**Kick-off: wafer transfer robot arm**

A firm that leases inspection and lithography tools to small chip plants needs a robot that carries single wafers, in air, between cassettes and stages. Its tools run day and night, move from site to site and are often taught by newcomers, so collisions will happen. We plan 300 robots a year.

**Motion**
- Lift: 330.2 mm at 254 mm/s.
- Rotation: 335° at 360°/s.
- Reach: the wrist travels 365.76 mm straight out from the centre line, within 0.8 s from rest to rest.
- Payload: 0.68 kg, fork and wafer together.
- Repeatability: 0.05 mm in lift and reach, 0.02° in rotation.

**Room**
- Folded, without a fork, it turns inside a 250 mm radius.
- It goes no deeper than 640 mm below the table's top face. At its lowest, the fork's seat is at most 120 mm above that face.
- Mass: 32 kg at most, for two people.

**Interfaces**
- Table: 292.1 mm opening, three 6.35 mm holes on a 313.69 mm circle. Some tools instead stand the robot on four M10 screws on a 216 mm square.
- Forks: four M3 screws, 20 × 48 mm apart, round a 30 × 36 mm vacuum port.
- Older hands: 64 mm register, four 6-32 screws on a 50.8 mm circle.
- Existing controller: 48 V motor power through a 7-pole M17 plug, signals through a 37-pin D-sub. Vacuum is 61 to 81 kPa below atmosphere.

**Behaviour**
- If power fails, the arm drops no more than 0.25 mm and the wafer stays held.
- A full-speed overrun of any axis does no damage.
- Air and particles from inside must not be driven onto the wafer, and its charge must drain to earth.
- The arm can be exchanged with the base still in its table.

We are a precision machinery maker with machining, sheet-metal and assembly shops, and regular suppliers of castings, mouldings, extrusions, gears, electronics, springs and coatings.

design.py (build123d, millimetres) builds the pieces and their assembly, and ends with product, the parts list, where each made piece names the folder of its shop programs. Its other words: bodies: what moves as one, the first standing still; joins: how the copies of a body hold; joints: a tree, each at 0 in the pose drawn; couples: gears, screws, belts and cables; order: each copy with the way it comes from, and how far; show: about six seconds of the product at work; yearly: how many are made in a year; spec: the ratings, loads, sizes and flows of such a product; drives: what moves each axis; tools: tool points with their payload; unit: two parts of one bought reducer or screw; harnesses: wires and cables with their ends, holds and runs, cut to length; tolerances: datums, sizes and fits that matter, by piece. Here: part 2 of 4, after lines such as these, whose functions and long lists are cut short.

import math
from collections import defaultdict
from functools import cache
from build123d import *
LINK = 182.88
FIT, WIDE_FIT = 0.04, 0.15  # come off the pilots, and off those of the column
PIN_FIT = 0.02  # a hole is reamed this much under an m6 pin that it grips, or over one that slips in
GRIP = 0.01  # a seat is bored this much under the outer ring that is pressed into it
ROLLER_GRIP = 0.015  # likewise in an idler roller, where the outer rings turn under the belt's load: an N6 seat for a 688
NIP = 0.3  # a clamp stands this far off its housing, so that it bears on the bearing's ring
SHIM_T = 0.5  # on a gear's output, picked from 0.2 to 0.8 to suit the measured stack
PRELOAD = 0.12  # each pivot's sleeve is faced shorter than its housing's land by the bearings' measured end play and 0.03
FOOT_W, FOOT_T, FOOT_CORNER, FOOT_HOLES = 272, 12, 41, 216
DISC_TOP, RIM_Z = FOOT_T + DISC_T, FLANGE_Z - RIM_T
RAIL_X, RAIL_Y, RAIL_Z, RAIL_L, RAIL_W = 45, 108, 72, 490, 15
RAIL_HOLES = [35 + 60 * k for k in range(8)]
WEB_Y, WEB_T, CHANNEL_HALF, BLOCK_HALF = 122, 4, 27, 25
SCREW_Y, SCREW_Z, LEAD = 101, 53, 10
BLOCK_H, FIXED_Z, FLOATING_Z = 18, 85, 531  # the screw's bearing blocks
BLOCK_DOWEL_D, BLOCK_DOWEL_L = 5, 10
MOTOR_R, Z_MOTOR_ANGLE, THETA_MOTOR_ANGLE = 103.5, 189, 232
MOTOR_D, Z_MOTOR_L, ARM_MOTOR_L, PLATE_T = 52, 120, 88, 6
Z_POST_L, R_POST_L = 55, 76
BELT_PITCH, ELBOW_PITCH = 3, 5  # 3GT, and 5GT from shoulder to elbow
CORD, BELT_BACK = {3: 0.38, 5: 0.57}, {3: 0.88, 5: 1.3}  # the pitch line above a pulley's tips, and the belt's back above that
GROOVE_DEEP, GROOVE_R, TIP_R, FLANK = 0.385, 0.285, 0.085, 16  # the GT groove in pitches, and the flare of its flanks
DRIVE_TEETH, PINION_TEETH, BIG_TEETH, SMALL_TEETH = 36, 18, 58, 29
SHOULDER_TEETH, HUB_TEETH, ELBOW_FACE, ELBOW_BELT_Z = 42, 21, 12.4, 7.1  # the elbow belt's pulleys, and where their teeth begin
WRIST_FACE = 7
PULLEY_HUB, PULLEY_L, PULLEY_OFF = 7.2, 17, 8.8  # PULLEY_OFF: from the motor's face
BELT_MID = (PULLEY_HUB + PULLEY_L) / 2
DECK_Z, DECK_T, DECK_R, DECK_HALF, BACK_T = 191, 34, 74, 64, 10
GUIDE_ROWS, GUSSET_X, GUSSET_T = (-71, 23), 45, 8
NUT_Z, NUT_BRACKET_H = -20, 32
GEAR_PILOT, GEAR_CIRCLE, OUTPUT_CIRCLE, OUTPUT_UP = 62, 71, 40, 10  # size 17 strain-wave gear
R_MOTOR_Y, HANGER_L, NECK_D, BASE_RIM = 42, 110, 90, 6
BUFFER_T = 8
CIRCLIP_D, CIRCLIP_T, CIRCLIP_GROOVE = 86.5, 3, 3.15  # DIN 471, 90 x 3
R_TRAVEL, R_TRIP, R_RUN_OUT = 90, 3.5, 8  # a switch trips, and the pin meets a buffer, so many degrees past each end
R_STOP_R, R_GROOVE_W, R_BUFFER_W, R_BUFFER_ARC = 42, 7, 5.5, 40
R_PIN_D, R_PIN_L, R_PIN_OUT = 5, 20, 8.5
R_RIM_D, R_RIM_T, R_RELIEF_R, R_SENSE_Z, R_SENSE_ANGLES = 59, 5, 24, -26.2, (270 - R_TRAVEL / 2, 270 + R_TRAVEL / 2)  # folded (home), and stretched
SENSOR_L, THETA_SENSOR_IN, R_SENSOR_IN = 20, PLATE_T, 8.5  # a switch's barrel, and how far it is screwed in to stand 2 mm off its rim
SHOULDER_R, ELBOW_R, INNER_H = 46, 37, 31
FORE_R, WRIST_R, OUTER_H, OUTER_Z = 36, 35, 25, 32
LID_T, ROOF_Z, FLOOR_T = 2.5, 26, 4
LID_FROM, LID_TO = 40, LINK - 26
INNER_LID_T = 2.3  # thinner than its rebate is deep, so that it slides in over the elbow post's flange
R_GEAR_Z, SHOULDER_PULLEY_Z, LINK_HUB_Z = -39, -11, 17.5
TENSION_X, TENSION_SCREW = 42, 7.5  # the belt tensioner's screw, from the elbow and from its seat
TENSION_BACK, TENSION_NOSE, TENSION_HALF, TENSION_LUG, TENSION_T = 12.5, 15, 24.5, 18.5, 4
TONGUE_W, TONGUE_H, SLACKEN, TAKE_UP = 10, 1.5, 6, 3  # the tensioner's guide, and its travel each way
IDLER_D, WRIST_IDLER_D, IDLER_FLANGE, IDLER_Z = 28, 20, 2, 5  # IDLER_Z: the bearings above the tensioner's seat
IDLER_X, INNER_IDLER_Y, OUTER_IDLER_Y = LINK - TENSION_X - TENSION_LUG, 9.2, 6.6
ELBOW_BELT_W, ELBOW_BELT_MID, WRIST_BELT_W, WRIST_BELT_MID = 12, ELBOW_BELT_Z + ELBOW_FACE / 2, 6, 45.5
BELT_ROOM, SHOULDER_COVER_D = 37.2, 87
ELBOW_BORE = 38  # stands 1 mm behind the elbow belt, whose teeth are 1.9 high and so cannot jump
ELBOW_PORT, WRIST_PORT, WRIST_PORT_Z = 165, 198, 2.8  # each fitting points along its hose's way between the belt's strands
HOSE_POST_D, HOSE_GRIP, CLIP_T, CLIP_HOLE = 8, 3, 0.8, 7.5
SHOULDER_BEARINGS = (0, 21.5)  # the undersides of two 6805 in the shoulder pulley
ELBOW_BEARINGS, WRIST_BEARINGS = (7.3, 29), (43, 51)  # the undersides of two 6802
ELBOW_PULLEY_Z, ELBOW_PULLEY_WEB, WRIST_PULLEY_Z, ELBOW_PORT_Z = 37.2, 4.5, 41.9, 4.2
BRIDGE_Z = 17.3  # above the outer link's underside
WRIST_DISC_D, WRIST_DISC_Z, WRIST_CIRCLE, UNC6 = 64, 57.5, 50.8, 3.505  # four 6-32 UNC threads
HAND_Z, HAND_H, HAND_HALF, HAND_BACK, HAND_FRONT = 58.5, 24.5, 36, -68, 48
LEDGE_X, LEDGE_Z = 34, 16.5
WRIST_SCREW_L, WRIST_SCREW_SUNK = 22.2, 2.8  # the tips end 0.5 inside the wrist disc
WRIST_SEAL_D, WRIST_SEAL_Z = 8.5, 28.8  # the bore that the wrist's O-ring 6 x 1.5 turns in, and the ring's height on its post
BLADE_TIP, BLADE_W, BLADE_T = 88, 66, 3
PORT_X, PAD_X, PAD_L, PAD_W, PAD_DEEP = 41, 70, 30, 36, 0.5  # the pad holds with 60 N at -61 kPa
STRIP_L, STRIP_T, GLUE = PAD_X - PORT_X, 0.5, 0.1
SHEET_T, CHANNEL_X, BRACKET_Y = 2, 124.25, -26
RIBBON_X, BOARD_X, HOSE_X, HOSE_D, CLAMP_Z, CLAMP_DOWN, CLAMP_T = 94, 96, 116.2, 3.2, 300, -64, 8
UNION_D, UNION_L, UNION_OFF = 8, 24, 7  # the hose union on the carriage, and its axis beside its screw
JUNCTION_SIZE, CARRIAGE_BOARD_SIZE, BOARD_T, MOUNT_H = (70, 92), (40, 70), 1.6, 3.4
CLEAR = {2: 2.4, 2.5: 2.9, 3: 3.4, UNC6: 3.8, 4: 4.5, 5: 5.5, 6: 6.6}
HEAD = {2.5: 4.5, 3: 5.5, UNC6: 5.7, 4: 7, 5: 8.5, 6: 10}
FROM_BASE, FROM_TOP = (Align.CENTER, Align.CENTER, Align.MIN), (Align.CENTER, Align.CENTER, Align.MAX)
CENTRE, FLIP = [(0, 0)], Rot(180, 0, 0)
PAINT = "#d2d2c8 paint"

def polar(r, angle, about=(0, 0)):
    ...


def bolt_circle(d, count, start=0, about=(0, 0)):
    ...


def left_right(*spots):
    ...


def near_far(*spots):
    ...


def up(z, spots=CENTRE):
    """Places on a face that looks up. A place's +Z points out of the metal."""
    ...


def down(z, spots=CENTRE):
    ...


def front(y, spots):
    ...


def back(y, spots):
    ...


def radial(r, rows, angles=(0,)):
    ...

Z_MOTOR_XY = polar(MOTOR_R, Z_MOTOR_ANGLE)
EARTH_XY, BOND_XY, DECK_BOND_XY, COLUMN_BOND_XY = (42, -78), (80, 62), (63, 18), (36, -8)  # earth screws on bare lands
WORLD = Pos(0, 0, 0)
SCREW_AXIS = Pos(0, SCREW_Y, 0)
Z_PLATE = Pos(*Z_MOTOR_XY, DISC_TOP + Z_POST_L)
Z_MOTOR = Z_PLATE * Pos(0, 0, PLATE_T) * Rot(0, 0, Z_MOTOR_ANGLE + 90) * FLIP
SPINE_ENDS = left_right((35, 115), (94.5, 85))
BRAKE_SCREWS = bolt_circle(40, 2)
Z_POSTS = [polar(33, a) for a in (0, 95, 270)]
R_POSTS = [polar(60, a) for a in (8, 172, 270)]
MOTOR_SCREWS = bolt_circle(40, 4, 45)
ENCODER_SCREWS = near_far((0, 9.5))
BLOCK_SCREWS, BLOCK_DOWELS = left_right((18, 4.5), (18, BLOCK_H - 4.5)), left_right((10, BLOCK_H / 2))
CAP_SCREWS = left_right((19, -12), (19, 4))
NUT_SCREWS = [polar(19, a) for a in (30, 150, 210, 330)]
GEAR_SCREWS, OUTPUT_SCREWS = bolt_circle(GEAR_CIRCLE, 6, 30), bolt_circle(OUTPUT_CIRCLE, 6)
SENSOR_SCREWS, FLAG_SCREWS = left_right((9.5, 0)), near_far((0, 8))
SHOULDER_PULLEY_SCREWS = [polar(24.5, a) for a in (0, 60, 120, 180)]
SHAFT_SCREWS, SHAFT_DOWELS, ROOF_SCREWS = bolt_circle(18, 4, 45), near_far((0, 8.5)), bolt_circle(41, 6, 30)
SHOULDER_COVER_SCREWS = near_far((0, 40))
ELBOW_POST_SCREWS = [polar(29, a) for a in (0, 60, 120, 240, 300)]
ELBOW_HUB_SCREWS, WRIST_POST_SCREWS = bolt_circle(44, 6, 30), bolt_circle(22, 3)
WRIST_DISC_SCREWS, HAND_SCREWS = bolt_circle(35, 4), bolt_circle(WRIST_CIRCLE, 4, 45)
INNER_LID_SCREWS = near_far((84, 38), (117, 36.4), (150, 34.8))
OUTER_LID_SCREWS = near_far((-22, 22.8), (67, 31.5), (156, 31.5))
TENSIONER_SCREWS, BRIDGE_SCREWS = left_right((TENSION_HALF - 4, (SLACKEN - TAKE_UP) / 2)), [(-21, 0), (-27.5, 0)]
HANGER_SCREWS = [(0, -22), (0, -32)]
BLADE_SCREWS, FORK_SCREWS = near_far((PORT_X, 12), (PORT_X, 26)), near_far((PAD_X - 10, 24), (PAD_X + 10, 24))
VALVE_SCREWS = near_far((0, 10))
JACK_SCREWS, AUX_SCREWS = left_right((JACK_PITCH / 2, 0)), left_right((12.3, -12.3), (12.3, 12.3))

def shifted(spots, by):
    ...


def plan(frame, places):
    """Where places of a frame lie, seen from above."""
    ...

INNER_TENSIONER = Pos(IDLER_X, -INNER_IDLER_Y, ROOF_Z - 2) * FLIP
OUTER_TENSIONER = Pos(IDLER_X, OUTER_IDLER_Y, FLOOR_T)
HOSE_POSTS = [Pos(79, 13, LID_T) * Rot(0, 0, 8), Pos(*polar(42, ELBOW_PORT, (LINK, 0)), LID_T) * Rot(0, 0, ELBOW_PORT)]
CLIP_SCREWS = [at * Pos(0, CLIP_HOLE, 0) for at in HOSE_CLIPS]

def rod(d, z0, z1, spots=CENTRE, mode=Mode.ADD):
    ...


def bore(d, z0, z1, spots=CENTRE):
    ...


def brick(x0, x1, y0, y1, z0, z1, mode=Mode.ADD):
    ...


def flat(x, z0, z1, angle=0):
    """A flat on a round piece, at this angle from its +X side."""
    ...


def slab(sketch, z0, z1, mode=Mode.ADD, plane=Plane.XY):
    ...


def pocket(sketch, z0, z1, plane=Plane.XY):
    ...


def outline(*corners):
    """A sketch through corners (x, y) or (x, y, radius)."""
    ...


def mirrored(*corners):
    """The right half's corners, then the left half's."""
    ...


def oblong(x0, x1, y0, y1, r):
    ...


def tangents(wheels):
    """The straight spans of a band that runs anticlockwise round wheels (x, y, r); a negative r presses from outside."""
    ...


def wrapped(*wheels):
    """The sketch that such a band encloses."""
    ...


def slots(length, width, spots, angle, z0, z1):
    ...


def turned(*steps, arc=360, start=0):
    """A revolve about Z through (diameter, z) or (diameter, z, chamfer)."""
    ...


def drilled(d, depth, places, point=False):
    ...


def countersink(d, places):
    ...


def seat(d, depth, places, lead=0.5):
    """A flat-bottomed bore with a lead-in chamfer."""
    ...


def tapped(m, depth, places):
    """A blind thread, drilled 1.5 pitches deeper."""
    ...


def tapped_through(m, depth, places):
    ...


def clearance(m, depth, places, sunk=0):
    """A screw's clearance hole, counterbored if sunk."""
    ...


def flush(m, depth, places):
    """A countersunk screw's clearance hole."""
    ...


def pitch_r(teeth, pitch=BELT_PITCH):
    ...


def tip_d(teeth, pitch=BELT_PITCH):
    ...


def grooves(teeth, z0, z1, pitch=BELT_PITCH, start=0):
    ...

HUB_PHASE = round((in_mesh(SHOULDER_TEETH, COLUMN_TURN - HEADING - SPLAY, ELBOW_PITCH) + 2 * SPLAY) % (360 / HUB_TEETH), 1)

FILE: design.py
def make_r_motor_plate():  # slides on its posts for belt tension, with its screws open from below
    a, b, c = R_POSTS
    with BuildPart() as p:
        slab(wrapped((*a, 7), (14, 57, 8), (-14, 57, 8), (*b, 7), (*c, 7)), 0, PLATE_T)
        seat(22, PLATE_T, down(0, [(0, R_MOTOR_Y)]))
        clearance(3, PLATE_T, up(PLATE_T, shifted(MOTOR_SCREWS, (0, R_MOTOR_Y))))
        bore(28, 0, PLATE_T)  # clears the hexagon of the vacuum bridge's fitting at any angle
        slots(2, CLEAR[4], R_POSTS, 90, 0, PLATE_T)
        tapped_through(4, PLATE_T, down(0, [COLUMN_BOND_XY]))
        tapped_through(2.5, PLATE_T, down(0, BRIDGE_SCREWS))
        tapped_through(3, PLATE_T, down(0, HANGER_SCREWS))
    return p.part


def nipple(z):
    """The end of a hollow pivot, from z on: 4.7 long, with a groove for an O-ring 4 x 1 that turns in a 6 mm bore."""
    return (5.9, z), (5.9, z + 2), (4.3, z + 2), (4.3, z + 3.4), (5.9, z + 3.4), (5.9, z + 4.7, 0.3)


def rim_reliefs():
    """The R switches see the rim of the shoulder shaft's flange, and go dark at the sharp edge of a relief."""
    return [Rot(0, 0, R_TRIP) * oblong(R_RELIEF_R, 33, 0, 21, 2.2), Rot(0, 0, 2 * R_TRAVEL - R_TRIP) * oblong(R_RELIEF_R, 33, -21, 0, 2.2)]


def make_shoulder_shaft():  # z = 0 lies on the gear's output
    top = LINK_HUB_Z - R_GEAR_Z - OUTPUT_UP - 0.6  # ends inside the upper bearing, so that the hub clamps the rings
    with BuildPart() as p:
        turned((8, -2, 0.3), (20 - FIT, -2, 0.3), (20 - FIT, SHIM_T), (R_RIM_D, SHIM_T, 0.3), (R_RIM_D, R_RIM_T, 0.3), (28.4, R_RIM_T), (28.4, 18), (25, 18), (25, top, 0.5),
               (10 - FIT, top), (10 - FIT, top + 2.4, 0.3), (4.2, top + 2.4), (4.2, 10), (8, 10))
        clearance(3, R_RIM_T, up(R_RIM_T, OUTPUT_SCREWS))
        for relief in rim_reliefs():
            pocket(relief, 0, R_RIM_T)
        tapped(3, 5.5, up(top, SHAFT_SCREWS))
        drilled(4 - PIN_FIT, 6, up(top, SHAFT_DOWELS), point=True)
    return p.part


def make_vacuum_stem():  # z = 0 is its end in the shoulder shaft
    with BuildPart() as p:
        turned((0, 0), (8.04, 0, 0.5), (8.04, 12), (10, 12, 0.3), (10, 76.7, 0.3), *nipple(76.7), (0, 81.4))
        drilled(5.2, 59, down(0), point=True)
        bore(2.2, 50, 81.4)
    return p.part


def make_shoulder_pulley():  # stands still on the column; the shoulder bearings press on the land between them
    low, tip = ELBOW_BELT_Z - SHOULDER_PULLEY_Z, tip_d(SHOULDER_TEETH, ELBOW_PITCH)
    top, d, high = low + ELBOW_FACE, 37 - GRIP, SHOULDER_BEARINGS[1]
    with BuildPart() as p:
        turned((d, 0, 0.5), (60 - WIDE_FIT, 0, 0.5), (60 - WIDE_FIT, low - 2), (69, low - 2, 0.3), (69, low), (tip, low), (tip, top, 0.8),
               (d, top, 0.5), (d, high), (34, high), (34, 7), (d, 7))
        grooves(SHOULDER_TEETH, low, top, ELBOW_PITCH)
        tapped(4, 9.5, down(0, SHOULDER_PULLEY_SCREWS))
    return p.part


def spacer(outside, inside, length):  # between the rings of a bearing pair
    with BuildPart() as p:
        turned((inside, 0), (outside - 0.1, 0, 0.3), (outside - 0.1, length, 0.3), (inside, length))
    return p.part


def make_shoulder_sleeve():
    return spacer(28.5, 25.1, 14.5 - PRELOAD)


def make_elbow_sleeve():
    return spacer(17.7, 15.1, ELBOW_BEARINGS[1] - ELBOW_BEARINGS[0] - 5 - PRELOAD)


def make_wrist_sleeve():
    return spacer(17.7, 15.1, WRIST_BEARINGS[1] - WRIST_BEARINGS[0] - 5 - PRELOAD)


def make_screw_spacer():
    return spacer(28, 24, 8 - 3 * NIP)


# ---------------------------------------------------------------- arm
def make_link_hub():  # clamps the shoulder bearings and carries the inner link
    with BuildPart() as p:
        turned((0, 3), (10, 3), (10, 0, 0.3), (28.4, 0), (28.4, 2.5), (50, 2.5), (50, 8.5), (30 - FIT, 8.5), (30 - FIT, 11.3, 0.5), (0, 11.3))
        flat(24, 2.5, 8.5)
        drilled(2.8, 4.3, down(3), point=True)
        drilled(2.5, 24, radial(24, [5.5]))
        tapped_through(3, 4, radial(24, [5.5]))
        clearance(3, 11.3, up(11.3, SHAFT_SCREWS), sunk=3.8)
        drilled(4 + PIN_FIT, 5.2, down(0, SHAFT_DOWELS), point=True)
        tapped_through(3, 6, up(8.5, ROOF_SCREWS))
    return p.part


def inner_outline():
    return wrapped((0, 0, SHOULDER_R), (LINK, 0, ELBOW_R))


def outer_outline():
    return wrapped((0, 0, FORE_R), (LINK, 0, WRIST_R))


def keyway(place):
    """Guides a tensioner's tongue."""
    pocket(oblong(-TONGUE_W / 2, TONGUE_W / 2, -TENSION_NOSE - TAKE_UP, TENSION_BACK + SLACKEN, 2.7), -TONGUE_H - 0.2, 0, Plane(place))


def make_inner_link():
    elbow, pad = [(LINK, 0)], IDLER_X - TENSION_HALF - 1
    with BuildPart() as p:
        slab(inner_outline(), 0, INNER_H)
        brick(LID_FROM, LID_TO, -SHOULDER_R, SHOULDER_R, 0, LID_T, Mode.SUBTRACT)
        pocket(wrapped((0, 0, BELT_ROOM), (LID_TO - 7, -24, 7), (LID_TO - 7, 24, 7)), 0, ROOF_Z - 2)  # the belt's room
        pocket(wrapped((LINK - 50, 0, 24), (LINK, 0, ELBOW_BORE / 2)), 0, ROOF_Z - 2)
        pocket(wrapped((0, 0, BELT_ROOM), (pad - 7, -24, 7), (pad - 7, 24, 7)), 0, ROOF_Z)
        keyway(INNER_TENSIONER)
        rod(HOSE_POST_D, LID_T, ROOF_Z, plan(WORLD, HOSE_POSTS))  # the hose is pressed into their notches, and the lid shuts these
        with Locations(*HOSE_POSTS):
            Box(HOSE_POST_D + 1, HOSE_GRIP, HOSE_D, align=FROM_BASE, mode=Mode.SUBTRACT)
        bore(ELBOW_BORE, 0, INNER_H, elbow)
        bore(66, INNER_H - 6, INNER_H, elbow)
        bore(SHOULDER_COVER_D + 0.4, INNER_H - SHEET_T, INNER_H)
        bore(8, ROOF_Z, INNER_H, [polar(32.5, a) for a in (120, 180, 240)])  # the belt is seen and led onto its pulley through these
        bore(12, INNER_H - SHEET_T - 1, INNER_H, [(SHOULDER_COVER_D / 2 - 2, 0)])  # a nail lifts the cover here
        seat(30, 5, down(ROOF_Z))
        drilled(R_PIN_D - PIN_FIT, R_PIN_L - R_PIN_OUT + 0.5, down(0, [(-R_STOP_R, 0)]), point=True)
        flush(3, 3, up(INNER_H - SHEET_T, ROOF_SCREWS))
        tapped(2, 5, up(INNER_H - SHEET_T, SHOULDER_COVER_SCREWS))
        tapped(3, 8, down(0, shifted(ELBOW_POST_SCREWS, *elbow)))
        tapped(2.5, 6.5, down(LID_T, INNER_LID_SCREWS))
        tapped(3, 4.8, [INNER_TENSIONER * at for at in up(0, TENSIONER_SCREWS)])
        tapped_through(4, 14, [INNER_TENSIONER * at for at in back(40.2 - INNER_IDLER_Y, [(TENSION_LUG, TENSION_SCREW)])])
    return p.part


def make_inner_lid():
    with BuildPart() as p:
        slab(inner_outline(), 0, INNER_LID_T)
        brick(LID_FROM + 0.2, LID_TO - 0.2, -SHOULDER_R, SHOULDER_R, 0, INNER_LID_T, Mode.INTERSECT)
        flush(2.5, INNER_LID_T, down(0, INNER_LID_SCREWS))
    return p.part


def make_shoulder_cover():
    with BuildPart() as p:
        rod(SHOULDER_COVER_D, 0, SHEET_T)
        flush(2, SHEET_T, up(SHEET_T, SHOULDER_COVER_SCREWS))
    return p.part


def journal(low, high):
    """A pivot for two 6802 with their undersides at these heights: shoulder, seat, relief, and a thread M12 x 0.75."""
    return (17.6, low), (15, low), (15, high + 3.5, 0.3), (10.8, high + 3.5), (10.8, high + 4.7), (12, high + 4.7), (12, high + 8.2, 0.5)


def make_elbow_post():  # its flange shows under the inner link; a nut M8 x 0.75 clamps the elbow pulley on its round seat
    port = radial(11, [ELBOW_PORT_Z], [ELBOW_PORT])
    with BuildPart() as p:
        turned((0, -3), (68, -3, 0.5), (68, 0), (ELBOW_BORE - FIT, 0), (ELBOW_BORE - FIT, 2.4, 0.5), (24, 2.4), (24, 6.7), (17.6, 6.7), *journal(*ELBOW_BEARINGS),
               (8, ELBOW_PULLEY_Z), (8, 40), (6.8, 40), (6.8, 41.3), (8, 41.3), (8, 46, 0.5), *nipple(46), (0, 50.7))
        flat(11, 1, 6.7, ELBOW_PORT)
        flush(3, 3, down(-3, ELBOW_POST_SCREWS))
        drilled(4.2, 38, down(-3), point=True)
        tapped_through(5, 6.3, down(-3))
        bore(2.2, 30, 50.7)
        drilled(2.5, 11, port)
        tapped_through(3, 4, port)
    return p.part


def make_wrist_post():  # z = 0 lies on the outer link's floor; its end runs 0.15 clear in the wrist block, and squeezes the O-ring by 0.3
    port, land, root, z = radial(14, [WRIST_PORT_Z], [WRIST_PORT]), WRIST_SEAL_D - 0.3, WRIST_SEAL_D - 2.4, WRIST_SEAL_Z
    with BuildPart() as p:
        turned((0, -3.5), (12 - FIT, -3.5, 0.5), (12 - FIT, 0), (30, 0), (30, 5.4), (17.6, 5.4), *journal(7, 15),
               (land, 23.2), (land, z - 1), (root, z - 1), (root, z + 1), (land, z + 1), (land, 31, 0.3), (0, 31))
        flat(14, 0, 5.4, WRIST_PORT)
        drilled(2.6, 29.7, up(31), point=True)
        drilled(2.5, 14, port)
        tapped_through(3, 4, port)
        tapped_through(3, 5.4, down(0, WRIST_POST_SCREWS))
    return p.part


@cache
def make_preload_nut():  # M12 x 0.75; it draws a pivot's two inner rings onto their short sleeve
    with BuildPart() as p:
        turned((12, 0), (17.6, 0, 0.3), (17.6, 3, 0.3), (12, 3))
        brick(-8, 8, -10, 10, 0, 3, Mode.INTERSECT)
    return p.part


def make_elbow_hub():  # the driven pulley, the bearing housing and the outer link's foot in one; heights as in the inner link
    d, tip, top, (low, high) = 24 - GRIP, tip_d(HUB_TEETH, ELBOW_PITCH), ELBOW_BELT_Z + ELBOW_FACE, ELBOW_BEARINGS
    with BuildPart() as p:
        turned((d, ELBOW_BELT_Z, 0.3), (tip, ELBOW_BELT_Z, 0.3), (tip, top), (ELBOW_BORE - 1, top, 0.3), (ELBOW_BORE - 1, 25.5), (64, 25.5, 0.3), (64, OUTER_Z, 0.3),
               (32 - FIT, OUTER_Z), (32 - FIT, high + 5, 0.3), (d, high + 5, 0.3), (d, high), (21, high), (21, low + 5), (d, low + 5))
        grooves(HUB_TEETH, ELBOW_BELT_Z, top, ELBOW_PITCH, HUB_PHASE)
        tapped_through(3, 6.5, up(OUTER_Z, ELBOW_HUB_SCREWS))
    return p.part


def make_elbow_pulley():  # is turned on the elbow post until the blade points along its travel, and clamped there
    low, top, tip = 4.8, 4.8 + WRIST_FACE, tip_d(SMALL_TEETH)
    with BuildPart() as p:
        turned((8 + PIN_FIT, 0), (30, 0), (30, low), (tip, low), (tip, top), (20, top, 0.3), (20, ELBOW_PULLEY_WEB), (8 + PIN_FIT, ELBOW_PULLEY_WEB))
        grooves(SMALL_TEETH, low, top)
    return p.part


def make_wrist_pulley():
    d, (low, high) = 24 - GRIP, (z - WRIST_PULLEY_Z for z in WRIST_BEARINGS)
    with BuildPart() as p:
        turned((d, 0, 0.3), (tip_d(BIG_TEETH), 0), (tip_d(BIG_TEETH), WRIST_FACE), (59, WRIST_FACE), (59, 8.5), (44, 8.5), (44, 15.6, 0.3),
               (d, 15.6, 0.3), (d, high), (21, high), (21, low + 5), (d, low + 5))
        grooves(BIG_TEETH, 0, WRIST_FACE)
        tapped(3, 6, up(15.6, WRIST_DISC_SCREWS))
    return p.part


def make_wrist_disc():
    with BuildPart() as p:
        turned((20.5, -1.3), (24 - FIT, -1.3, 0.3), (24 - FIT, 0), (WRIST_DISC_D - FIT, 0, 0.3), (WRIST_DISC_D - FIT, 5, 1), (20.5, 5))
        flush(3, 5, up(5, WRIST_DISC_SCREWS))
        tapped_through(UNC6, 5, up(5, HAND_SCREWS))
    return p.part


def make_outer_link():
    wrist = [(LINK, 0)]
    with BuildPart() as p:
        top = OUTER_H - LID_T
        slab(outer_outline(), 0, top)
        with BuildSketch(mode=Mode.PRIVATE) as room:  # for the belt, with a ledge for the vacuum bridge
            add(wrapped((0, 0, 27.5), (135, 0, 27.5)))
            add(oblong(-40, -17, -6.5, 6.5, 2), mode=Mode.SUBTRACT)
            fillet(room.vertices().group_by(Axis.X)[0], 3.5)
        pocket(room.sketch, FLOOR_T, top)
        pocket(wrapped((0, 0, 27.5), (135, 0, 27.5)), BRIDGE_Z, top)
        pocket(wrapped((135, 0, 27.5), (LINK, 0, 30.5)), FLOOR_T, top)
        pocket(oblong(-32, -15, -6.5, 6.5, 3.5), BRIDGE_Z, top)
        keyway(OUTER_TENSIONER)
        seat(32, 2.2, down(0), lead=0.3)
        bore(21, 0, FLOOR_T)
        seat(12, FLOOR_T, up(FLOOR_T, wrist), lead=0.3)
        flush(3, FLOOR_T, up(FLOOR_T, ELBOW_HUB_SCREWS) + down(0, shifted(WRIST_POST_SCREWS, *wrist)))
        tapped(2.5, 6.5, up(top, OUTER_LID_SCREWS) + up(BRIDGE_Z, BRIDGE_SCREWS))
        tapped_through(3, FLOOR_T, [OUTER_TENSIONER * at for at in up(0, TENSIONER_SCREWS)] + CLIP_SCREWS)
        tapped_through(4, 11, [OUTER_TENSIONER * at for at in back(37.2 - OUTER_IDLER_Y, [(TENSION_LUG, TENSION_SCREW)])])
    return p.part


def make_outer_lid():
    with BuildPart() as p:
        slab(outer_outline(), 0, LID_T)
        bore(45.5, 0, LID_T, [(LINK, 0)])
        bore(WRIST_DISC_D + 2, LID_T - 0.5, LID_T, [(LINK, 0)])  # faced 1 mm clear of the wrist disc
        flush(2.5, LID_T, up(LID_T, OUTER_LID_SCREWS))
    return p.part


@cache
def make_tensioner():
    """The R drive's full 28 Nm, three times what the controller allows, would put 600 N on the idler: 70 MPa in the stub axle. The jack screw takes that force, and the tongue keeps the plate square."""
    half, tongue, top = TENSION_HALF, (TONGUE_W - FIT) / 2, IDLER_Z + 9.9  # the stub ends inside the upper bearing, so that a washer clamps the rings
    with BuildPart() as p:
        slab(outline(*mirrored((7, -TENSION_NOSE, 3), (half, -10, 3), (half, TENSION_BACK))), 0, TENSION_T)
        bore(IDLER_D + 2 * IDLER_FLANGE + 1, 2.9, TENSION_T)
        brick(TENSION_LUG - 3.5, half, TENSION_BACK - 4, TENSION_BACK, 0, 10.5)
        slab(oblong(-tongue, tongue, 0.5 - TENSION_NOSE, TENSION_BACK - 0.5, 2.7), -TONGUE_H, 0)
        turned((0, 0), (10, 0), (10, IDLER_Z), (8, IDLER_Z), (8, top), (0, top))
        tapped(4, 8.4, up(top))
        slots(SLACKEN + TAKE_UP, CLEAR[3], [(x, 0) for x, _ in TENSIONER_SCREWS], 90, 0, TENSION_T)
    return p.part


def roller(d, belt_w, middle, hangs=False):
    """Runs on a belt's back, and guides it between two flared flanges; pressed onto two 688, which begin at z = 0. Its lip rests on the upper one."""
    low, high, rim = middle - IDLER_Z - belt_w / 2 - 0.3, middle - IDLER_Z + belt_w / 2 + 0.3, d + 2 * IDLER_FLANGE
    foot, top, seat_d = min(low - 1.1, -0.3), max(high + 1.1, 11.5), 16 - ROLLER_GRIP
    inside = [(seat_d, top, 0.3), (seat_d, 0), (14, 0), (14, foot)] if hangs else [(14, top), (14, 10), (seat_d, 10), (seat_d, foot, 0.3)]
    with BuildPart() as p:
        turned((rim, foot), (rim, low - 0.3), (d, low), (d, high), (rim, high + 0.3), (rim, top), *inside)
    return p.part


def make_idler_roller():
    return roller(IDLER_D, ELBOW_BELT_W, INNER_TENSIONER.position.Z - ELBOW_BELT_MID, hangs=True)


def make_wrist_idler_roller():
    return roller(WRIST_IDLER_D, WRIST_BELT_W, WRIST_BELT_MID - OUTER_Z - FLOOR_T)


@cache
def make_vacuum_bridge():  # the still half of a rotary vacuum joint
    with BuildPart() as p:
        slab(outline((-31.5, -6, 4), (10, -6, 2), (10, 6, 2), (-31.5, 6, 4)), 0, 5)
        rod(9.4, -2.8, 0)
        seat(6, 6.9, down(-2.8))
        drilled(2.5, 10, radial(10, [2.5]))
        tapped_through(3, 4, radial(10, [2.5]))
        slots(2, CLEAR[2.5], BRIDGE_SCREWS, 90, 0, 5)  # it centres itself on the pivot before its screws are tightened
        slots(2, 5.4, BRIDGE_SCREWS, 90, 2.3, 5)
    return p.part


def make_wrist_block():
    passage = 11
    with BuildPart() as p:
        slab(outline((HAND_BACK, -18, 2), (-42, -HAND_HALF, 2), (HAND_FRONT, -HAND_HALF, 2), (HAND_FRONT, HAND_HALF, 2), (-42, HAND_HALF, 2), (HAND_BACK, 18, 2)), 0, HAND_H)
        brick(LEDGE_X, HAND_FRONT, -HAND_HALF, HAND_HALF, LEDGE_Z, HAND_H, Mode.SUBTRACT)
        brick(HAND_BACK, -58, -HAND_HALF, HAND_HALF, 0, 6, Mode.SUBTRACT)
        seat(WRIST_DISC_D, 4, down(0))  # bored in one set-up with the seal's bore, which it centres within 0.04
        pocket(oblong(-51, -35, -22, 22, 5.5), 0, 20)
        clearance(UNC6, HAND_H, up(HAND_H, HAND_SCREWS))
        drilled(7.5, WRIST_SCREW_SUNK, up(HAND_H, HAND_SCREWS))
        seat(WRIST_SEAL_D, 5.7, down(4), lead=0.7)
        tapped_through(8, HAND_H, up(HAND_H))
        countersink(2.24 * 8, up(HAND_H))
        drilled(4.2, HAND_FRONT, radial(HAND_FRONT, [passage]))
        tapped_through(5, 6.3, radial(HAND_FRONT, [passage]))
        drilled(2.8, LEDGE_Z - passage, up(LEDGE_Z, [(PORT_X, 0)]))
        drilled(6.2, 0.8, up(LEDGE_Z, [(PORT_X, 0)]))
        tapped(3, 6, up(LEDGE_Z, BLADE_SCREWS))
    return p.part


def make_blade():
    """The root of the end effector. The fork for each size of wafer is the user's: it screws on by four M3, and its O-ring seals round the pad."""
    half, middle = BLADE_W / 2, [((PAD_X + PORT_X) / 2, 0)]
    with BuildPart() as p:
        slab(outline((LEDGE_X + 0.2, -half, 1), (BLADE_TIP, -half, 3), (BLADE_TIP, half, 3), (LEDGE_X + 0.2, half, 1)), 0, BLADE_T)
        pocket(oblong(PAD_X - PAD_L / 2, PAD_X + PAD_L / 2, -PAD_W / 2, PAD_W / 2, 8), BLADE_T - PAD_DEEP, BLADE_T)
        slots(STRIP_L, 10.2, middle, 0, 0, STRIP_T + GLUE)
        slots(STRIP_L, 4.5, middle, 0, 0, 1.8)  # vacuum channel in the underside
        bore(2.8, 0, BLADE_T, [(PAD_X, 0)])
        flush(3, BLADE_T, up(BLADE_T, BLADE_SCREWS))
        tapped_through(3, BLADE_T, up(BLADE_T, FORK_SCREWS))
    return p.part


def make_blade_strip():  # closes the vacuum channel; bonded face down on a flat, so that it lies flush
    with BuildPart() as p:
        slab(wrapped((0, 0, 5), (STRIP_L, 0, 5)), 0, STRIP_T)
        bore(2.8, 0, STRIP_T)
    return p.part


# ---------------------------------------------------------------- standard parts
def hexagon(across, z0, z1, mode=Mode.ADD):
    with BuildSketch(mode=Mode.PRIVATE) as s:
        RegularPolygon(across / 2, 6, major_radius=False, rotation=30)
    slab(s.sketch, z0, z1, mode)


@cache
def cap_screw(m, length):
    with BuildPart() as p:
        turned((0, -length), (m, -length, 0.12 * m), (m, 0), (HEAD[m], 0), (HEAD[m], m, 0.1 * m), (0, m))
        hexagon(0.8 * m, 0.45 * m, m, Mode.SUBTRACT)
    return p.part


@cache
def button_screw(m, length):
    with BuildPart() as p:
        turned((0, -length), (m, -length, 0.12 * m), (m, 0), (1.9 * m, 0), (1.9 * m, 0.08 * m), (1.5 * m, 0.35 * m), (0.85 * m, 0.55 * m), (0, 0.55 * m))
        hexagon(0.65 * m, 0.2 * m, m, Mode.SUBTRACT)
    return p.part


@cache
def flush_screw(m, length):
    with BuildPart() as p:
        turned((0, -length), (m, -length, 0.1 * m), (m, -0.62 * m), (2.24 * m, 0), (0, 0))
        hexagon(0.63 * m, -0.44 * m, 0, Mode.SUBTRACT)
    return p.part


@cache
def set_screw(m, length):
    with BuildPart() as p:
        turned((0, -length), (m, -length, 0.12 * m), (m, 0), (0, 0))
        hexagon(0.5 * m, -0.39 * length, 0, Mode.SUBTRACT)
    return p.part


@cache
def dowel(d, length):
    with BuildPart() as p:
        turned((0, 0), (d, 0, 0.1 * d), (d, length, 0.1 * d), (0, length))
    return p.part


@cache
def thin_nut(m, across, high):
    with BuildPart() as p:
        hexagon(across, 0, high)
        bore(m, 0, high)
    return p.part


@cache
def ring(inside, outside, width):
    with BuildPart() as p:
        rod(outside, 0, width)
        bore(inside, 0, width)
    return p.part


@cache
def o_ring(inside, cord):
    with BuildPart() as p:
        Torus((inside + cord) / 2, cord / 2)
    return p.part


def make_circlip():
    r = CIRCLIP_D / 2
    with BuildPart() as p:
        rod(CIRCLIP_D + 11.4, 0, CIRCLIP_T, [(-2.5, 0)])
        slab(oblong(r - 2, r + 8.8, -11, 11, 3), 0, CIRCLIP_T)
        bore(CIRCLIP_D, 0, CIRCLIP_T)
        brick(0, r + 10, -1.5, 1.5, 0, CIRCLIP_T, Mode.SUBTRACT)
        bore(3.5, 0, CIRCLIP_T, near_far((r + 4.5, 6)))
    return p.part

@cache
def make_clinch_nut():
    with BuildPart() as p:
        turned((3, -0.9), (4.2, -0.9), (4.2, 0), (6.3, 0), (6.3, 1.5), (3, 1.5))
    return p.part


@cache
def make_board_spacer():
    with BuildPart() as p:
        hexagon(5.5, 0, 8)
        rod(3, -6, 0)
        bore(3, 2, 8)
    return p.part


@cache
def motor_stator(length):
    """A brushed DC servo; its face is z = 0 and its shaft points to +Z."""
    with BuildPart() as p:
        turned((8.1, 2), (22 - FIT, 2), (22 - FIT, 0), (MOTOR_D, 0, 1), (MOTOR_D, -length, 1), (8.1, -length), (8.1, 8 - length),
               (33, 8 - length), (33, -9), (8.1, -9))
        with Locations(*radial(MOTOR_D / 2 + 4, [16 - length], (0, 180))):  # brush caps
            Cylinder(5.5, 8, align=FROM_TOP)
        drilled(3, 7, up(0, MOTOR_SCREWS))
        drilled(2.5, 6, down(-length, ENCODER_SCREWS))
    return p.part


@cache
def motor_rotor(length):
    with BuildPart() as p:
        turned((0, 25.5), (8, 25.5, 0.5), (8, -9.05), (32, -9.05), (32, 24 - length), (18, 24 - length), (18, 8.05 - length), (8, 8.05 - length),
               (8, -length - 11), (0, -length - 11))
        flat(3.5, 8, 26)
    return p.part


@cache
def make_encoder():
    with BuildPart() as p:
        slab(outline((-26, -15, 1), (15, -15, 14), (15, 15, 14), (-26, 15, 1)), 0, 16)
        bore(8.4, 0, 12)
        clearance(2.5, 16, up(16, ENCODER_SCREWS), sunk=4)
        brick(-26, -21, -6.2, 6.2, 5.3, 10.7, Mode.SUBTRACT)  # socket for JST PHD 10
    return p.part


@cache
def make_gear_case():
    """Circular spline and housing; z = 0 is the flange's face."""
    with BuildPart() as p:
        turned((50.1, 5), (GEAR_PILOT - FIT, 5, 0.5), (GEAR_PILOT - FIT, 0), (80, 0), (80, -8), (60, -8), (60, -26, 1), (25.1, -26), (25.1, -20),
               (48, -20), (48, -17), (44.1, -17), (44.1, -8), (48, -8), (48, -3.05), (54.1, -3.05), (54.1, 2.05), (50.1, 2.05))
        clearance(3, 8, up(0, GEAR_SCREWS))
    return p.part


@cache
def make_flexspline():
    with BuildPart() as p:
        turned((20, OUTPUT_UP), (50, OUTPUT_UP), (50, 2), (54, 2), (54, -3), (44, -3), (44, -17), (42.6, -17), (42.6, -1), (20, -1))
        drilled(3, 8, up(OUTPUT_UP, OUTPUT_SCREWS))
    return p.part


@cache
def make_wave_generator():
    with BuildPart() as p:
        turned((19, -1.05), (25, -1.05), (25, -9), (42.5, -9), (42.5, -16), (30, -16), (30, -19.95), (25, -19.95), (25, -45, 0.5), (19, -45))
        flat(12, -45, -27)
    return p.part


def rail_section(gap):
    half = RAIL_W / 2 + gap
    return outline(*mirrored((half, 0), (half, -6.5 + gap), (half - 1.5, -8 + gap), (half - 1.5, -9 + gap), (half, -10.5 + gap), (half, -12.5 - gap)))


@cache
def make_guide_rail():
    with BuildPart() as p:
        slab(rail_section(0), 0, RAIL_L)
        clearance(4, 12.5, front(-12.5, [(0, z) for z in RAIL_HOLES]), sunk=5.3)
    return p.part


@cache
def make_guide_block():
    face = DECK_R + BACK_T - RAIL_Y
    with BuildPart() as p:
        brick(-17, 17, face, -4.5, -20, 20)
        brick(-16.5, 16.5, face + 0.6, -4.5, -28.5, 28.5)
        pocket(rail_section(0.04), -28.5, 28.5)
        drilled(4, 6, front(face, left_right((13, -13), (13, 13))))
    return p.part


def make_ball_screw():
    low, high = FIXED_Z + BLOCK_H + NIP - SCREW_Z, FLOATING_Z - BLOCK_H + NIP - SCREW_Z
    with BuildPart() as p:
        turned((0, 0), (10, 0, 0.5), (10, low - 27), (12, low - 27), (12, low), (16, low), (16, high), (12, high), (12, high + 8, 0.5),
               (8, high + 8), (8, high + 44, 0.5), (0, high + 44))
        flat(4.5, 0, 13)
        flat(3.5, high + 14, high + 44)
    return p.part


def make_ball_nut():
    with BuildPart() as p:
        turned((16.1, -37), (28 - FIT, -37, 0.5), (28 - FIT, 0), (48, 0), (48, 10), (16.1, 10))
        brick(-24, 24, -15, 15, -37, 10, Mode.INTERSECT)
        clearance(5, 10, up(10, NUT_SCREWS))
    return p.part


def make_locknut():
    with BuildPart() as p:
        hexagon(19, 0, 6)
        rod(16.8, 0, 9)
        bore(12, 0, 9)
    return p.part


def make_brake_body():
    with BuildPart() as p:
        turned((16.1, 0), (47, 0), (47, 25, 0.5), (16.1, 25), (16.1, 7.05), (35, 7.05), (35, 2.95), (16.1, 2.95))
        clearance(3, 25, up(25, BRAKE_SCREWS))
    return p.part


def make_brake_disc():
    with BuildPart() as p:
        turned((8, 1), (16, 1), (16, 3), (34, 3), (34, 7), (16, 7), (16, 16), (8, 16))
        brick(3.5, 5, -3, 3, 1, 16)
    return p.part


@cache
def drive_pulley(teeth, shaft, hub, flange):
    """A catalogue 3GT pulley, finish-bored, with two set screws at right angles. A motor's pulley guides the belt between its hub and a flange."""
    with BuildPart() as p:
        turned((shaft, 0, 0.3), (hub, 0, 0.3), (hub, PULLEY_HUB, 0.3), (tip_d(teeth), PULLEY_HUB), (tip_d(teeth), PULLEY_L), (shaft, PULLEY_L, 0.3))
        grooves(teeth, PULLEY_HUB, PULLEY_L)
        if flange:
            turned((shaft, PULLEY_L - flange), (shaft + 1, PULLEY_L - flange), (shaft + 1, PULLEY_L), (tip_d(teeth), PULLEY_L), (hub, PULLEY_L + 0.3),
                   (hub, PULLEY_L + flange), (shaft, PULLEY_L + flange, 0.3))
        tapped_through(4, hub / 2, radial(hub / 2, [PULLEY_HUB / 2], (0, 90)))
    return p.part


def belt(width, *wheels, pitch=BELT_PITCH):
    inside, outside, teeth = ([(x, y, r + by) for x, y, r in wheels] for by in (-CORD[pitch], BELT_BACK[pitch], pitch * (GROOVE_R - GROOVE_DEEP) - CORD[pitch]))
    with BuildPart() as p:
        slab(wrapped(*outside), -width / 2, width / 2)
        pocket(wrapped(*inside), -width / 2, width / 2)
        for a, b in tangents(teeth):
            angle = math.degrees(math.atan2(b[1] - a[1], b[0] - a[0]))
            rod(2 * GROOVE_R * pitch, -width / 2, width / 2, [polar(s, angle, a) for s in range(3 * pitch, int(math.dist(a, b)) - 3 * pitch + 1, pitch)])
    return p.part


def make_z_belt():
    return belt(9, (0, SCREW_Y, pitch_r(DRIVE_TEETH)), (*Z_MOTOR_XY, pitch_r(PINION_TEETH)))


def make_theta_belt():
    return belt(9, (0, 0, pitch_r(DRIVE_TEETH)), (MOTOR_R, 0, pitch_r(DRIVE_TEETH)))


def make_r_belt():
    return belt(9, (0, 0, pitch_r(DRIVE_TEETH)), (0, R_MOTOR_Y, pitch_r(DRIVE_TEETH)))


def make_elbow_belt():
    return belt(ELBOW_BELT_W, (0, 0, pitch_r(SHOULDER_TEETH, ELBOW_PITCH)), (IDLER_X, -INNER_IDLER_Y, -IDLER_D / 2 - BELT_BACK[ELBOW_PITCH]),
                (LINK, 0, pitch_r(HUB_TEETH, ELBOW_PITCH)), pitch=ELBOW_PITCH)


def make_wrist_belt():
    return belt(WRIST_BELT_W, (0, 0, pitch_r(SMALL_TEETH)), (LINK, 0, pitch_r(BIG_TEETH)), (IDLER_X, OUTER_IDLER_Y, -WRIST_IDLER_D / 2 - BELT_BACK[BELT_PITCH]))


@cache
def make_home_sensor():  # its beam crosses the slot at z = 7
    with BuildPart() as p:
        slab(oblong(-12.5, 12.5, -3.2, 3.2, 2), 0, 2.8)
        brick(-6, 6, -3.2, 3.2, 0, 9.5)
        brick(-2, 2, -3.2, 3.2, 2.8, 9.5, Mode.SUBTRACT)
        clearance(3, 2.8, up(2.8, SENSOR_SCREWS))
    return p.part


@cache
def barrel_sensor(screwed_in):
    with BuildPart() as p:
        rod(5, -screwed_in, SENSOR_L - screwed_in)
        hexagon(8, 0, 2.5)
    return p.part


@cache
def make_tie_mount():
    with BuildPart() as p:
        slab(oblong(-6.25, 6.25, -6.25, 6.25, 1), 0, 1)
        brick(-2.5, 2.5, -3.5, 3.5, 0, MOUNT_H)
        brick(-2.5, 2.5, -1.6, 1.6, 1, 2.4, Mode.SUBTRACT)
    return p.part


@cache
def make_hose_clip():  # a P-clip; the hose runs along X
    r = HOSE_GRIP / 2 + CLIP_T
    with BuildPart() as p:
        slab(outline((-3.2, 0), (3.2, 0), (3.2, CLIP_HOLE + 3.5, 2), (-3.2, CLIP_HOLE + 3.5, 2)), 0, 2 * CLIP_T)
        with Locations(*radial(0, [r])):
            Cylinder(r, 6.4)
            Cylinder(HOSE_GRIP / 2, 6.4, mode=Mode.SUBTRACT)
        clearance(3, 2 * CLIP_T, down(0, [(0, CLIP_HOLE)]))
    return p.part


UNION_MOUTHS = [Pos(0, UNION_OFF, 0) * at for at in radial(UNION_L / 2, [UNION_D / 2], (0, 180))]


def make_hose_union():  # push-in, with a release collar at each end
    with BuildPart() as p:
        slab(oblong(-4, 4, -3.5, UNION_OFF, 2), 0, UNION_D / 2)
        brick(2 - UNION_L / 2, UNION_L / 2 - 2, UNION_OFF - UNION_D / 2, UNION_OFF + UNION_D / 2, 0, UNION_D)
        with Locations(UNION_MOUTHS[0]):
            Cylinder(3.5, UNION_L, align=FROM_TOP)
        drilled(2, UNION_L, UNION_MOUTHS[:1])
        drilled(HOSE_D, 10, UNION_MOUTHS)
        clearance(3, UNION_D, down(0))
    return p.part


def barb(places):
    with Locations(*places):
        Cone(1.3, 1, 4, align=FROM_BASE)


@cache
def make_hose_barb():
    with BuildPart() as p:
        rod(3, -3, 0)
        hexagon(4.5, 0, 2.5)
        barb(up(2.5))
        bore(1.4, -3, 6.5)
    return p.part


def inline_unit(high):
    """A valve or switch with a barb at each end."""
    with BuildPart() as p:
        slab(oblong(-16, 16, -6, 6, 1), 0, high)
        slab(oblong(-4, 4, -14, 14, 2), 0, 3)
        barb(radial(16, [7], (0, 180)))
        drilled(1.4, 40, radial(20, [7]))
        clearance(3, 3, up(3, VALVE_SCREWS))
    return p.part


def make_vacuum_valve():
    return inline_unit(24)


def make_vacuum_switch():
    return inline_unit(17)


def make_vacuum_inlet():
    with BuildPart() as p:
        rod(6, -7, 0)
        hexagon(11, 0, 4)
        rod(9, 0, 12)
        barb(down(-7))
        bore(1.4, -11, 12)
    return p.part


def d_shell(gap):
    return outline(*mirrored((26.2 + gap, -3.9 - gap, 2), (27.6 + gap, 3.9 + gap, 2)))


def make_signal_socket():  # D-sub 37; z = 0 is the panel's back
    with BuildPart() as p:
        slab(oblong(-34.7, 34.7, -6.3, 6.3, 1), -1, 0)
        slab(d_shell(0), -6, 6.3)
        rod(5.5, -5, 0, JACK_SCREWS)
        bore(3, -5, 0, JACK_SCREWS)
    return p.part


@cache
def make_jack_post():
    with BuildPart() as p:
        hexagon(5, 0, 5)
        rod(3, -6, 0)
        bore(3, 1, 5)
    return p.part


def make_signal_plug():  # z = 0 lies on the jack posts
    with BuildPart() as p:
        slab(outline(*mirrored((35, 0), (35, 9), (28.5, 9), (28.5, 30, 4), (9, 40))), -7.5, 7.5, plane=Plane.XZ)
        rod(14, 38, 50)
        slab(d_shell(0.5), -4.6, 0)
        pocket(d_shell(0.05), -4.6, 0)
        bore(3.2, 0, 9, JACK_SCREWS)
    return p.part


@cache
def make_thumb_screw():
    with BuildPart() as p:
        turned((0, -12), (3, -12), (3, 0), (5, 0), (5, 24), (6.2, 24), (6.2, 36, 1), (0, 36))
    return p.part


def make_power_socket():
    with BuildPart() as p:
        turned((0, -14), (16, -14, 0.5), (16, 0), (22, 0), (22, 2.5), (17, 2.5), (17, 12), (13, 12), (13, 4), (0, 4))
    return p.part


def make_power_plug():
    with BuildPart() as p:
        turned((0, 12), (17, 12), (17, 4), (21, 4, 0.8), (21, 19, 0.8), (18, 19), (18, 30), (19.5, 30), (19.5, 39, 1.5), (14, 39), (14, 44), (0, 44))
    return p.part


def make_scanner_socket():  # for the optional cassette scanner
    with BuildPart() as p:
        slab(oblong(-16.3, 16.3, -16.3, 16.3, 3), 0, 2.5)
        rod(21.2, -10, 15)
        bore(17, 6, 15)
        rod(13, 6, 14)
        bore(1.7, 6, 14, bolt_circle(8, 4, 45))
        bore(3.2, 0, 2.5, AUX_SCREWS)
    return p.part


# ---------------------------------------------------------------- where each copy goes, in the order of assembly
PLACES, BODIES, JOINS, STANDARD = defaultdict(list), defaultdict(list), [], {}
NORMS = {"Cap screw": "ISO4762", "Button screw": "ISO7380", "Cover screw": "ISO7380", "Flush screw": "ISO10642", "Set screw": "ISO4026"}
UP, DOWN, FRONT = [0, 0, 1], [0, 0, -1], [0, -1, 0]


def spot(frame, x=0, y=0, z=0):
    return [round(v, 3) for v in (frame * Pos(x, y, z)).position]


def way(frame, x=0, y=0, z=1):
    return [round(v, 6) for v in (frame * Pos(x, y, z)).position - frame.position]


def fit(piece, body, frame, places=(WORLD,)):
    """Places copies of a piece on a body, and gives their names."""
    first = len(PLACES[piece]) + 1
    PLACES[piece] += [frame * at for at in places]
    names = [f"{piece}-{first + k}" for k in range(len(places))]
    BODIES[body] += names
    return names


def put(copies, side=None, travel=60):
    return {"put": copies, "from": side, "travel": travel} if side else {"put": copies}


def reached(steps, *out):
    """Steps deep in the frame, with the way from there to the outside."""
    return [{"put": s["put"], "path": [[v * s["travel"] for v in s["from"]], *out]} for s in steps]


def through_disc(steps):
    """Screws that go straight up into the carriage through the bottom disc."""
    return [{**s, "travel": 180} for s in steps]


def group(name, *steps):
    return {"group": name, "steps": list(steps)}


def joined(copies, other, how):
    JOINS.extend([copy, other, how] for copy in copies)
    return copies


def each(piece, body, frame, places, travel=20, pressed_in=None):
    """Copies that go in along their own axes: one step for each direction."""
    steps = defaultdict(list)
    for name, at in zip(fit(piece, body, frame, places), places):
        steps[tuple(way(frame * at, z=math.copysign(1, travel)))] += joined([name], pressed_in, "press") if pressed_in else [name]
    return [put(names, list(side), abs(travel)) for side, names in steps.items()]


def screws(kind, m, length, body, frame, places):
    piece = f"{kind} screw M{m}x{length}"
    STANDARD[piece] = {"bought": f"{NORMS[kind + ' screw']} M{m}x{length}", "finish": PAINT if kind == "Cover" else "stainless steel"}
    return each(piece, body, frame, places, length + 8)


def bearing(name, inner_body, outer_body, frame):
    return fit(f"{name} inner ring", inner_body, frame) + fit(f"{name} outer ring", outer_body, frame)


def housed(rings, housing):
    """A bearing whose outer ring is pressed in."""
    joined(rings[1:], housing, "press")
    return rings


def stuck(on, body, places):
    """Tie mounts, stuck onto one face of a copy."""
    return put(joined(fit("Tie mount", body, WORLD, places), on, "glue"), way(places[0]), 10)


def laid(piece, body, frame):
    return {"put": fit(piece, body, frame), "in_place": "wound"}


def buffers(piece, housing, frame, angle):
    """Two buffers in a groove of the column, one turned over, with their faces at this angle to each side of the frame's +X."""
    return joined(fit(piece, "column", frame, [Rot(0, 0, angle), Rot(0, 0, -angle) * Pos(0, 0, BUFFER_T) * FLIP]), housing, "glue")


def pulley_screws(shaft, body, hub):
    """One set screw bears on the shaft's flat, and one beside it."""
    return screws("Set", 4, 6, body, hub, radial(shaft / 2 + 5.5, [PULLEY_HUB / 2]) + radial(shaft / 2 + 6, [PULLEY_HUB / 2], [90]))


def earth_screw(body, place):
    """A toothed washer bites into a land that is masked from the anodising; the ring lug lies on it."""
    return [*each("Toothed washer", body, place, [WORLD], 10), *screws("Button", 4, 8, body, place, up(1.3))]


def servo(name, length, pulley, body, rotor, frame):
    """A motor goes onto its plate, then takes its encoder and pulley."""
    tail, hub = frame * Pos(0, 0, -length) * FLIP, frame * Pos(0, 0, PULLEY_OFF)
    return [put(fit(f"{name} stator", body, frame) + fit(f"{name} rotor", rotor, frame), way(tail)),
            *screws("Button", 3, 12, body, frame, up(PLATE_T, MOTOR_SCREWS)),
            put(fit("Encoder", body, tail), way(tail)),
            *screws("Cap", 2.5, 16, body, tail, up(12, ENCODER_SCREWS)),
            put(fit(pulley, rotor, hub), way(frame)),
            *pulley_screws(8, rotor, hub)]


def strain_wave(name, body, output, rotor, frame, turn):
    return (fit(f"{name} gear case", body, frame) + fit(f"{name} flexspline", output, frame * Rot(0, 0, turn))
            + fit(f"{name} wave generator", rotor, frame))


def gear_fixing(body, rotor, frame, length, hub):
    """A gear that its output has centred is screwed down, then takes its pulley."""
    return [*screws("Cap", 3, length, body, frame, down(-8, GEAR_SCREWS)),
            put(fit("Gear pulley", rotor, frame * hub), DOWN, 25),
            *pulley_screws(25, rotor, frame * hub)]


def tensioner(body, frame, piece):
    """A roller on two 688 makes the idler."""
    idler = fit(piece, body, frame, up(IDLER_Z))
    pairs = [bearing("Bearing 688", body, body, frame * Pos(0, 0, IDLER_Z + z)) for z in ((0, 5) if way(frame) == DOWN else (5, 0))]
    return [group(f"{body} idler", put(idler), *[put(housed(pair, idler[0]), DOWN) for pair in pairs]),
            put(fit("Tensioner", body, frame), way(frame)),
            *screws("Button", 3, 8, body, frame, up(TENSION_T, TENSIONER_SCREWS)),
            put([f"@{body} idler"], way(frame)),
            *each("Washer M4", body, frame, up(IDLER_Z + 10)),
            *screws("Button", 4, 8, body, frame, up(IDLER_Z + 10.8)),
            *screws("Set", 4, 16, body, frame, back(TENSION_BACK + 16, [(TENSION_LUG, TENSION_SCREW)]))]


def screw_support(frame, bearings, nip=0):
    """A bearing block with its cap and buffer goes onto one end of the ball screw."""
    cap, side = frame * Pos(0, 0, BLOCK_H + nip), way(frame, z=-1)
    buffer, lid, block = fit("Buffer", "base", cap, up(4)), fit("Bearing cap", "base", cap), fit("Bearing block", "base", frame)
    return [put(joined(buffer, lid[0], "glue"), side, 100), put(lid, side, 100), *[put(b, side, 100) for b in bearings],
            put(block, side, 100), *screws("Flush", 3, 10, "base", cap, up(4, CAP_SCREWS)),
            *each("Block dowel", "base", frame, back(WEB_Y + WEB_T - SCREW_Y - BLOCK_DOWEL_L, BLOCK_DOWELS), pressed_in=block[0])]


def frame_steps():
    rails = up(RAIL_Z, left_right((RAIL_X, RAIL_Y)))
    rail_screws = lambda rows: screws("Cap", 4, 14, "base", WORLD, front(RAIL_Y - 7.2, left_right(*[(RAIL_X, RAIL_Z + z) for z in rows])))[0]
    return [
        put(fit("Bottom disc", "base", Pos(0, 0, FOOT_T))),
        put(fit("Vacuum valve", "base", VALVE) + fit("Vacuum switch", "base", SWITCH), UP),
        *screws("Button", 3, 10, "base", WORLD, [unit * at for unit in (VALVE, SWITCH) for at in up(3, VALVE_SCREWS)]),
        stuck("Bottom disc-1", "base", [Pos(-66, 32, DISC_TOP) * Rot(0, 0, -50), Pos(-22, 56, DISC_TOP) * Rot(0, 0, -90)]),
        *earth_screw("base", BASE_BOND),
        put(fit("Spine", "base", Pos(0, 0, DISC_TOP)), UP),
        *screws("Cap", 5, 20, "base", WORLD, down(FOOT_T + 5.5, SPINE_ENDS)),
        *[put(fit("Guide rail", "base", at) + fit("Guide block", "carriage", at, [Pos(0, 0, DECK_Z - RAIL_Z + z) for z in GUIDE_ROWS]), FRONT) for at in rails],
        {**rail_screws(RAIL_HOLES[:3]), "aside": {f"Guide block-{k}": [0, 0, 200] for k in (1, 2, 3, 4)}},
        rail_screws(RAIL_HOLES[3:]),
    ]


def z_drive_steps():
    nut, brake = SCREW_AXIS * Pos(0, 0, DECK_Z + NUT_Z), SCREW_AXIS * Pos(0, 0, FLOATING_Z)
    fixed, floating = SCREW_AXIS * Pos(0, 0, FIXED_Z), SCREW_AXIS * Pos(0, 0, FLOATING_Z) * Rot(0, 180, 0)
    belt_z = DISC_TOP + Z_POST_L + PLATE_T - PULLEY_OFF - BELT_MID
    hub = SCREW_AXIS * Pos(0, 0, belt_z - BELT_MID)
    JOINS.append(["Bearing 6001 inner ring-1", "Ball screw-1", "press"])
    return [
        group("ball screw",
              put(fit("Ball screw", "z screw", SCREW_AXIS, up(SCREW_Z)) + fit("Ball nut", "carriage", nut)),
              put(fit("Nut bracket", "carriage", nut), DOWN, 160),
              *screws("Cap", 5, 20, "carriage", nut, up(10, NUT_SCREWS)),
              *screw_support(fixed, [bearing("Bearing 7001", "z screw", "base", fixed * Pos(0, 0, z + NIP)) for z in (10, 2)], NIP),
              put(fit("Locknut", "z screw", fixed, up(NIP - 7)), DOWN, 70),
              put(fit("Screw pulley", "z screw", hub), DOWN),
              *pulley_screws(10, "z screw", hub),
              *screw_support(floating, [bearing("Bearing 6001", "z screw", "base", floating * Pos(0, 0, 10 - NIP)), fit("Screw spacer", "base", floating, up(2 + NIP))])),
        put(["@ball screw"], FRONT, 120),
        *screws("Cap", 4, 12, "base", WORLD, back(WEB_Y + WEB_T, shifted(BLOCK_SCREWS, (0, FIXED_Z)) + shifted(BLOCK_SCREWS, (0, FLOATING_Z - BLOCK_H)))),
        put(fit("Brake body", "base", brake) + fit("Brake disc", "z screw", brake), UP, 40),
        *screws("Cap", 3, 30, "base", brake, up(25, BRAKE_SCREWS)),
        group("z motor",
              put(fit("Z motor plate", "base", Z_PLATE)),
              put(fit("Z motor post", "base", Z_PLATE, up(-Z_POST_L, Z_POSTS)), DOWN),
              *screws("Cap", 4, 14, "base", Z_PLATE, up(PLATE_T, Z_POSTS)),
              *servo("Z motor", Z_MOTOR_L, "Z motor pulley", "base", "z rotor", Z_MOTOR)),
        put(["@z motor"], UP),
        *screws("Cap", 4, 16, "base", WORLD, down(FOOT_T + 6, shifted(Z_POSTS, Z_MOTOR_XY))),
        laid("Z belt", "base", Pos(0, 0, belt_z)),
    ]
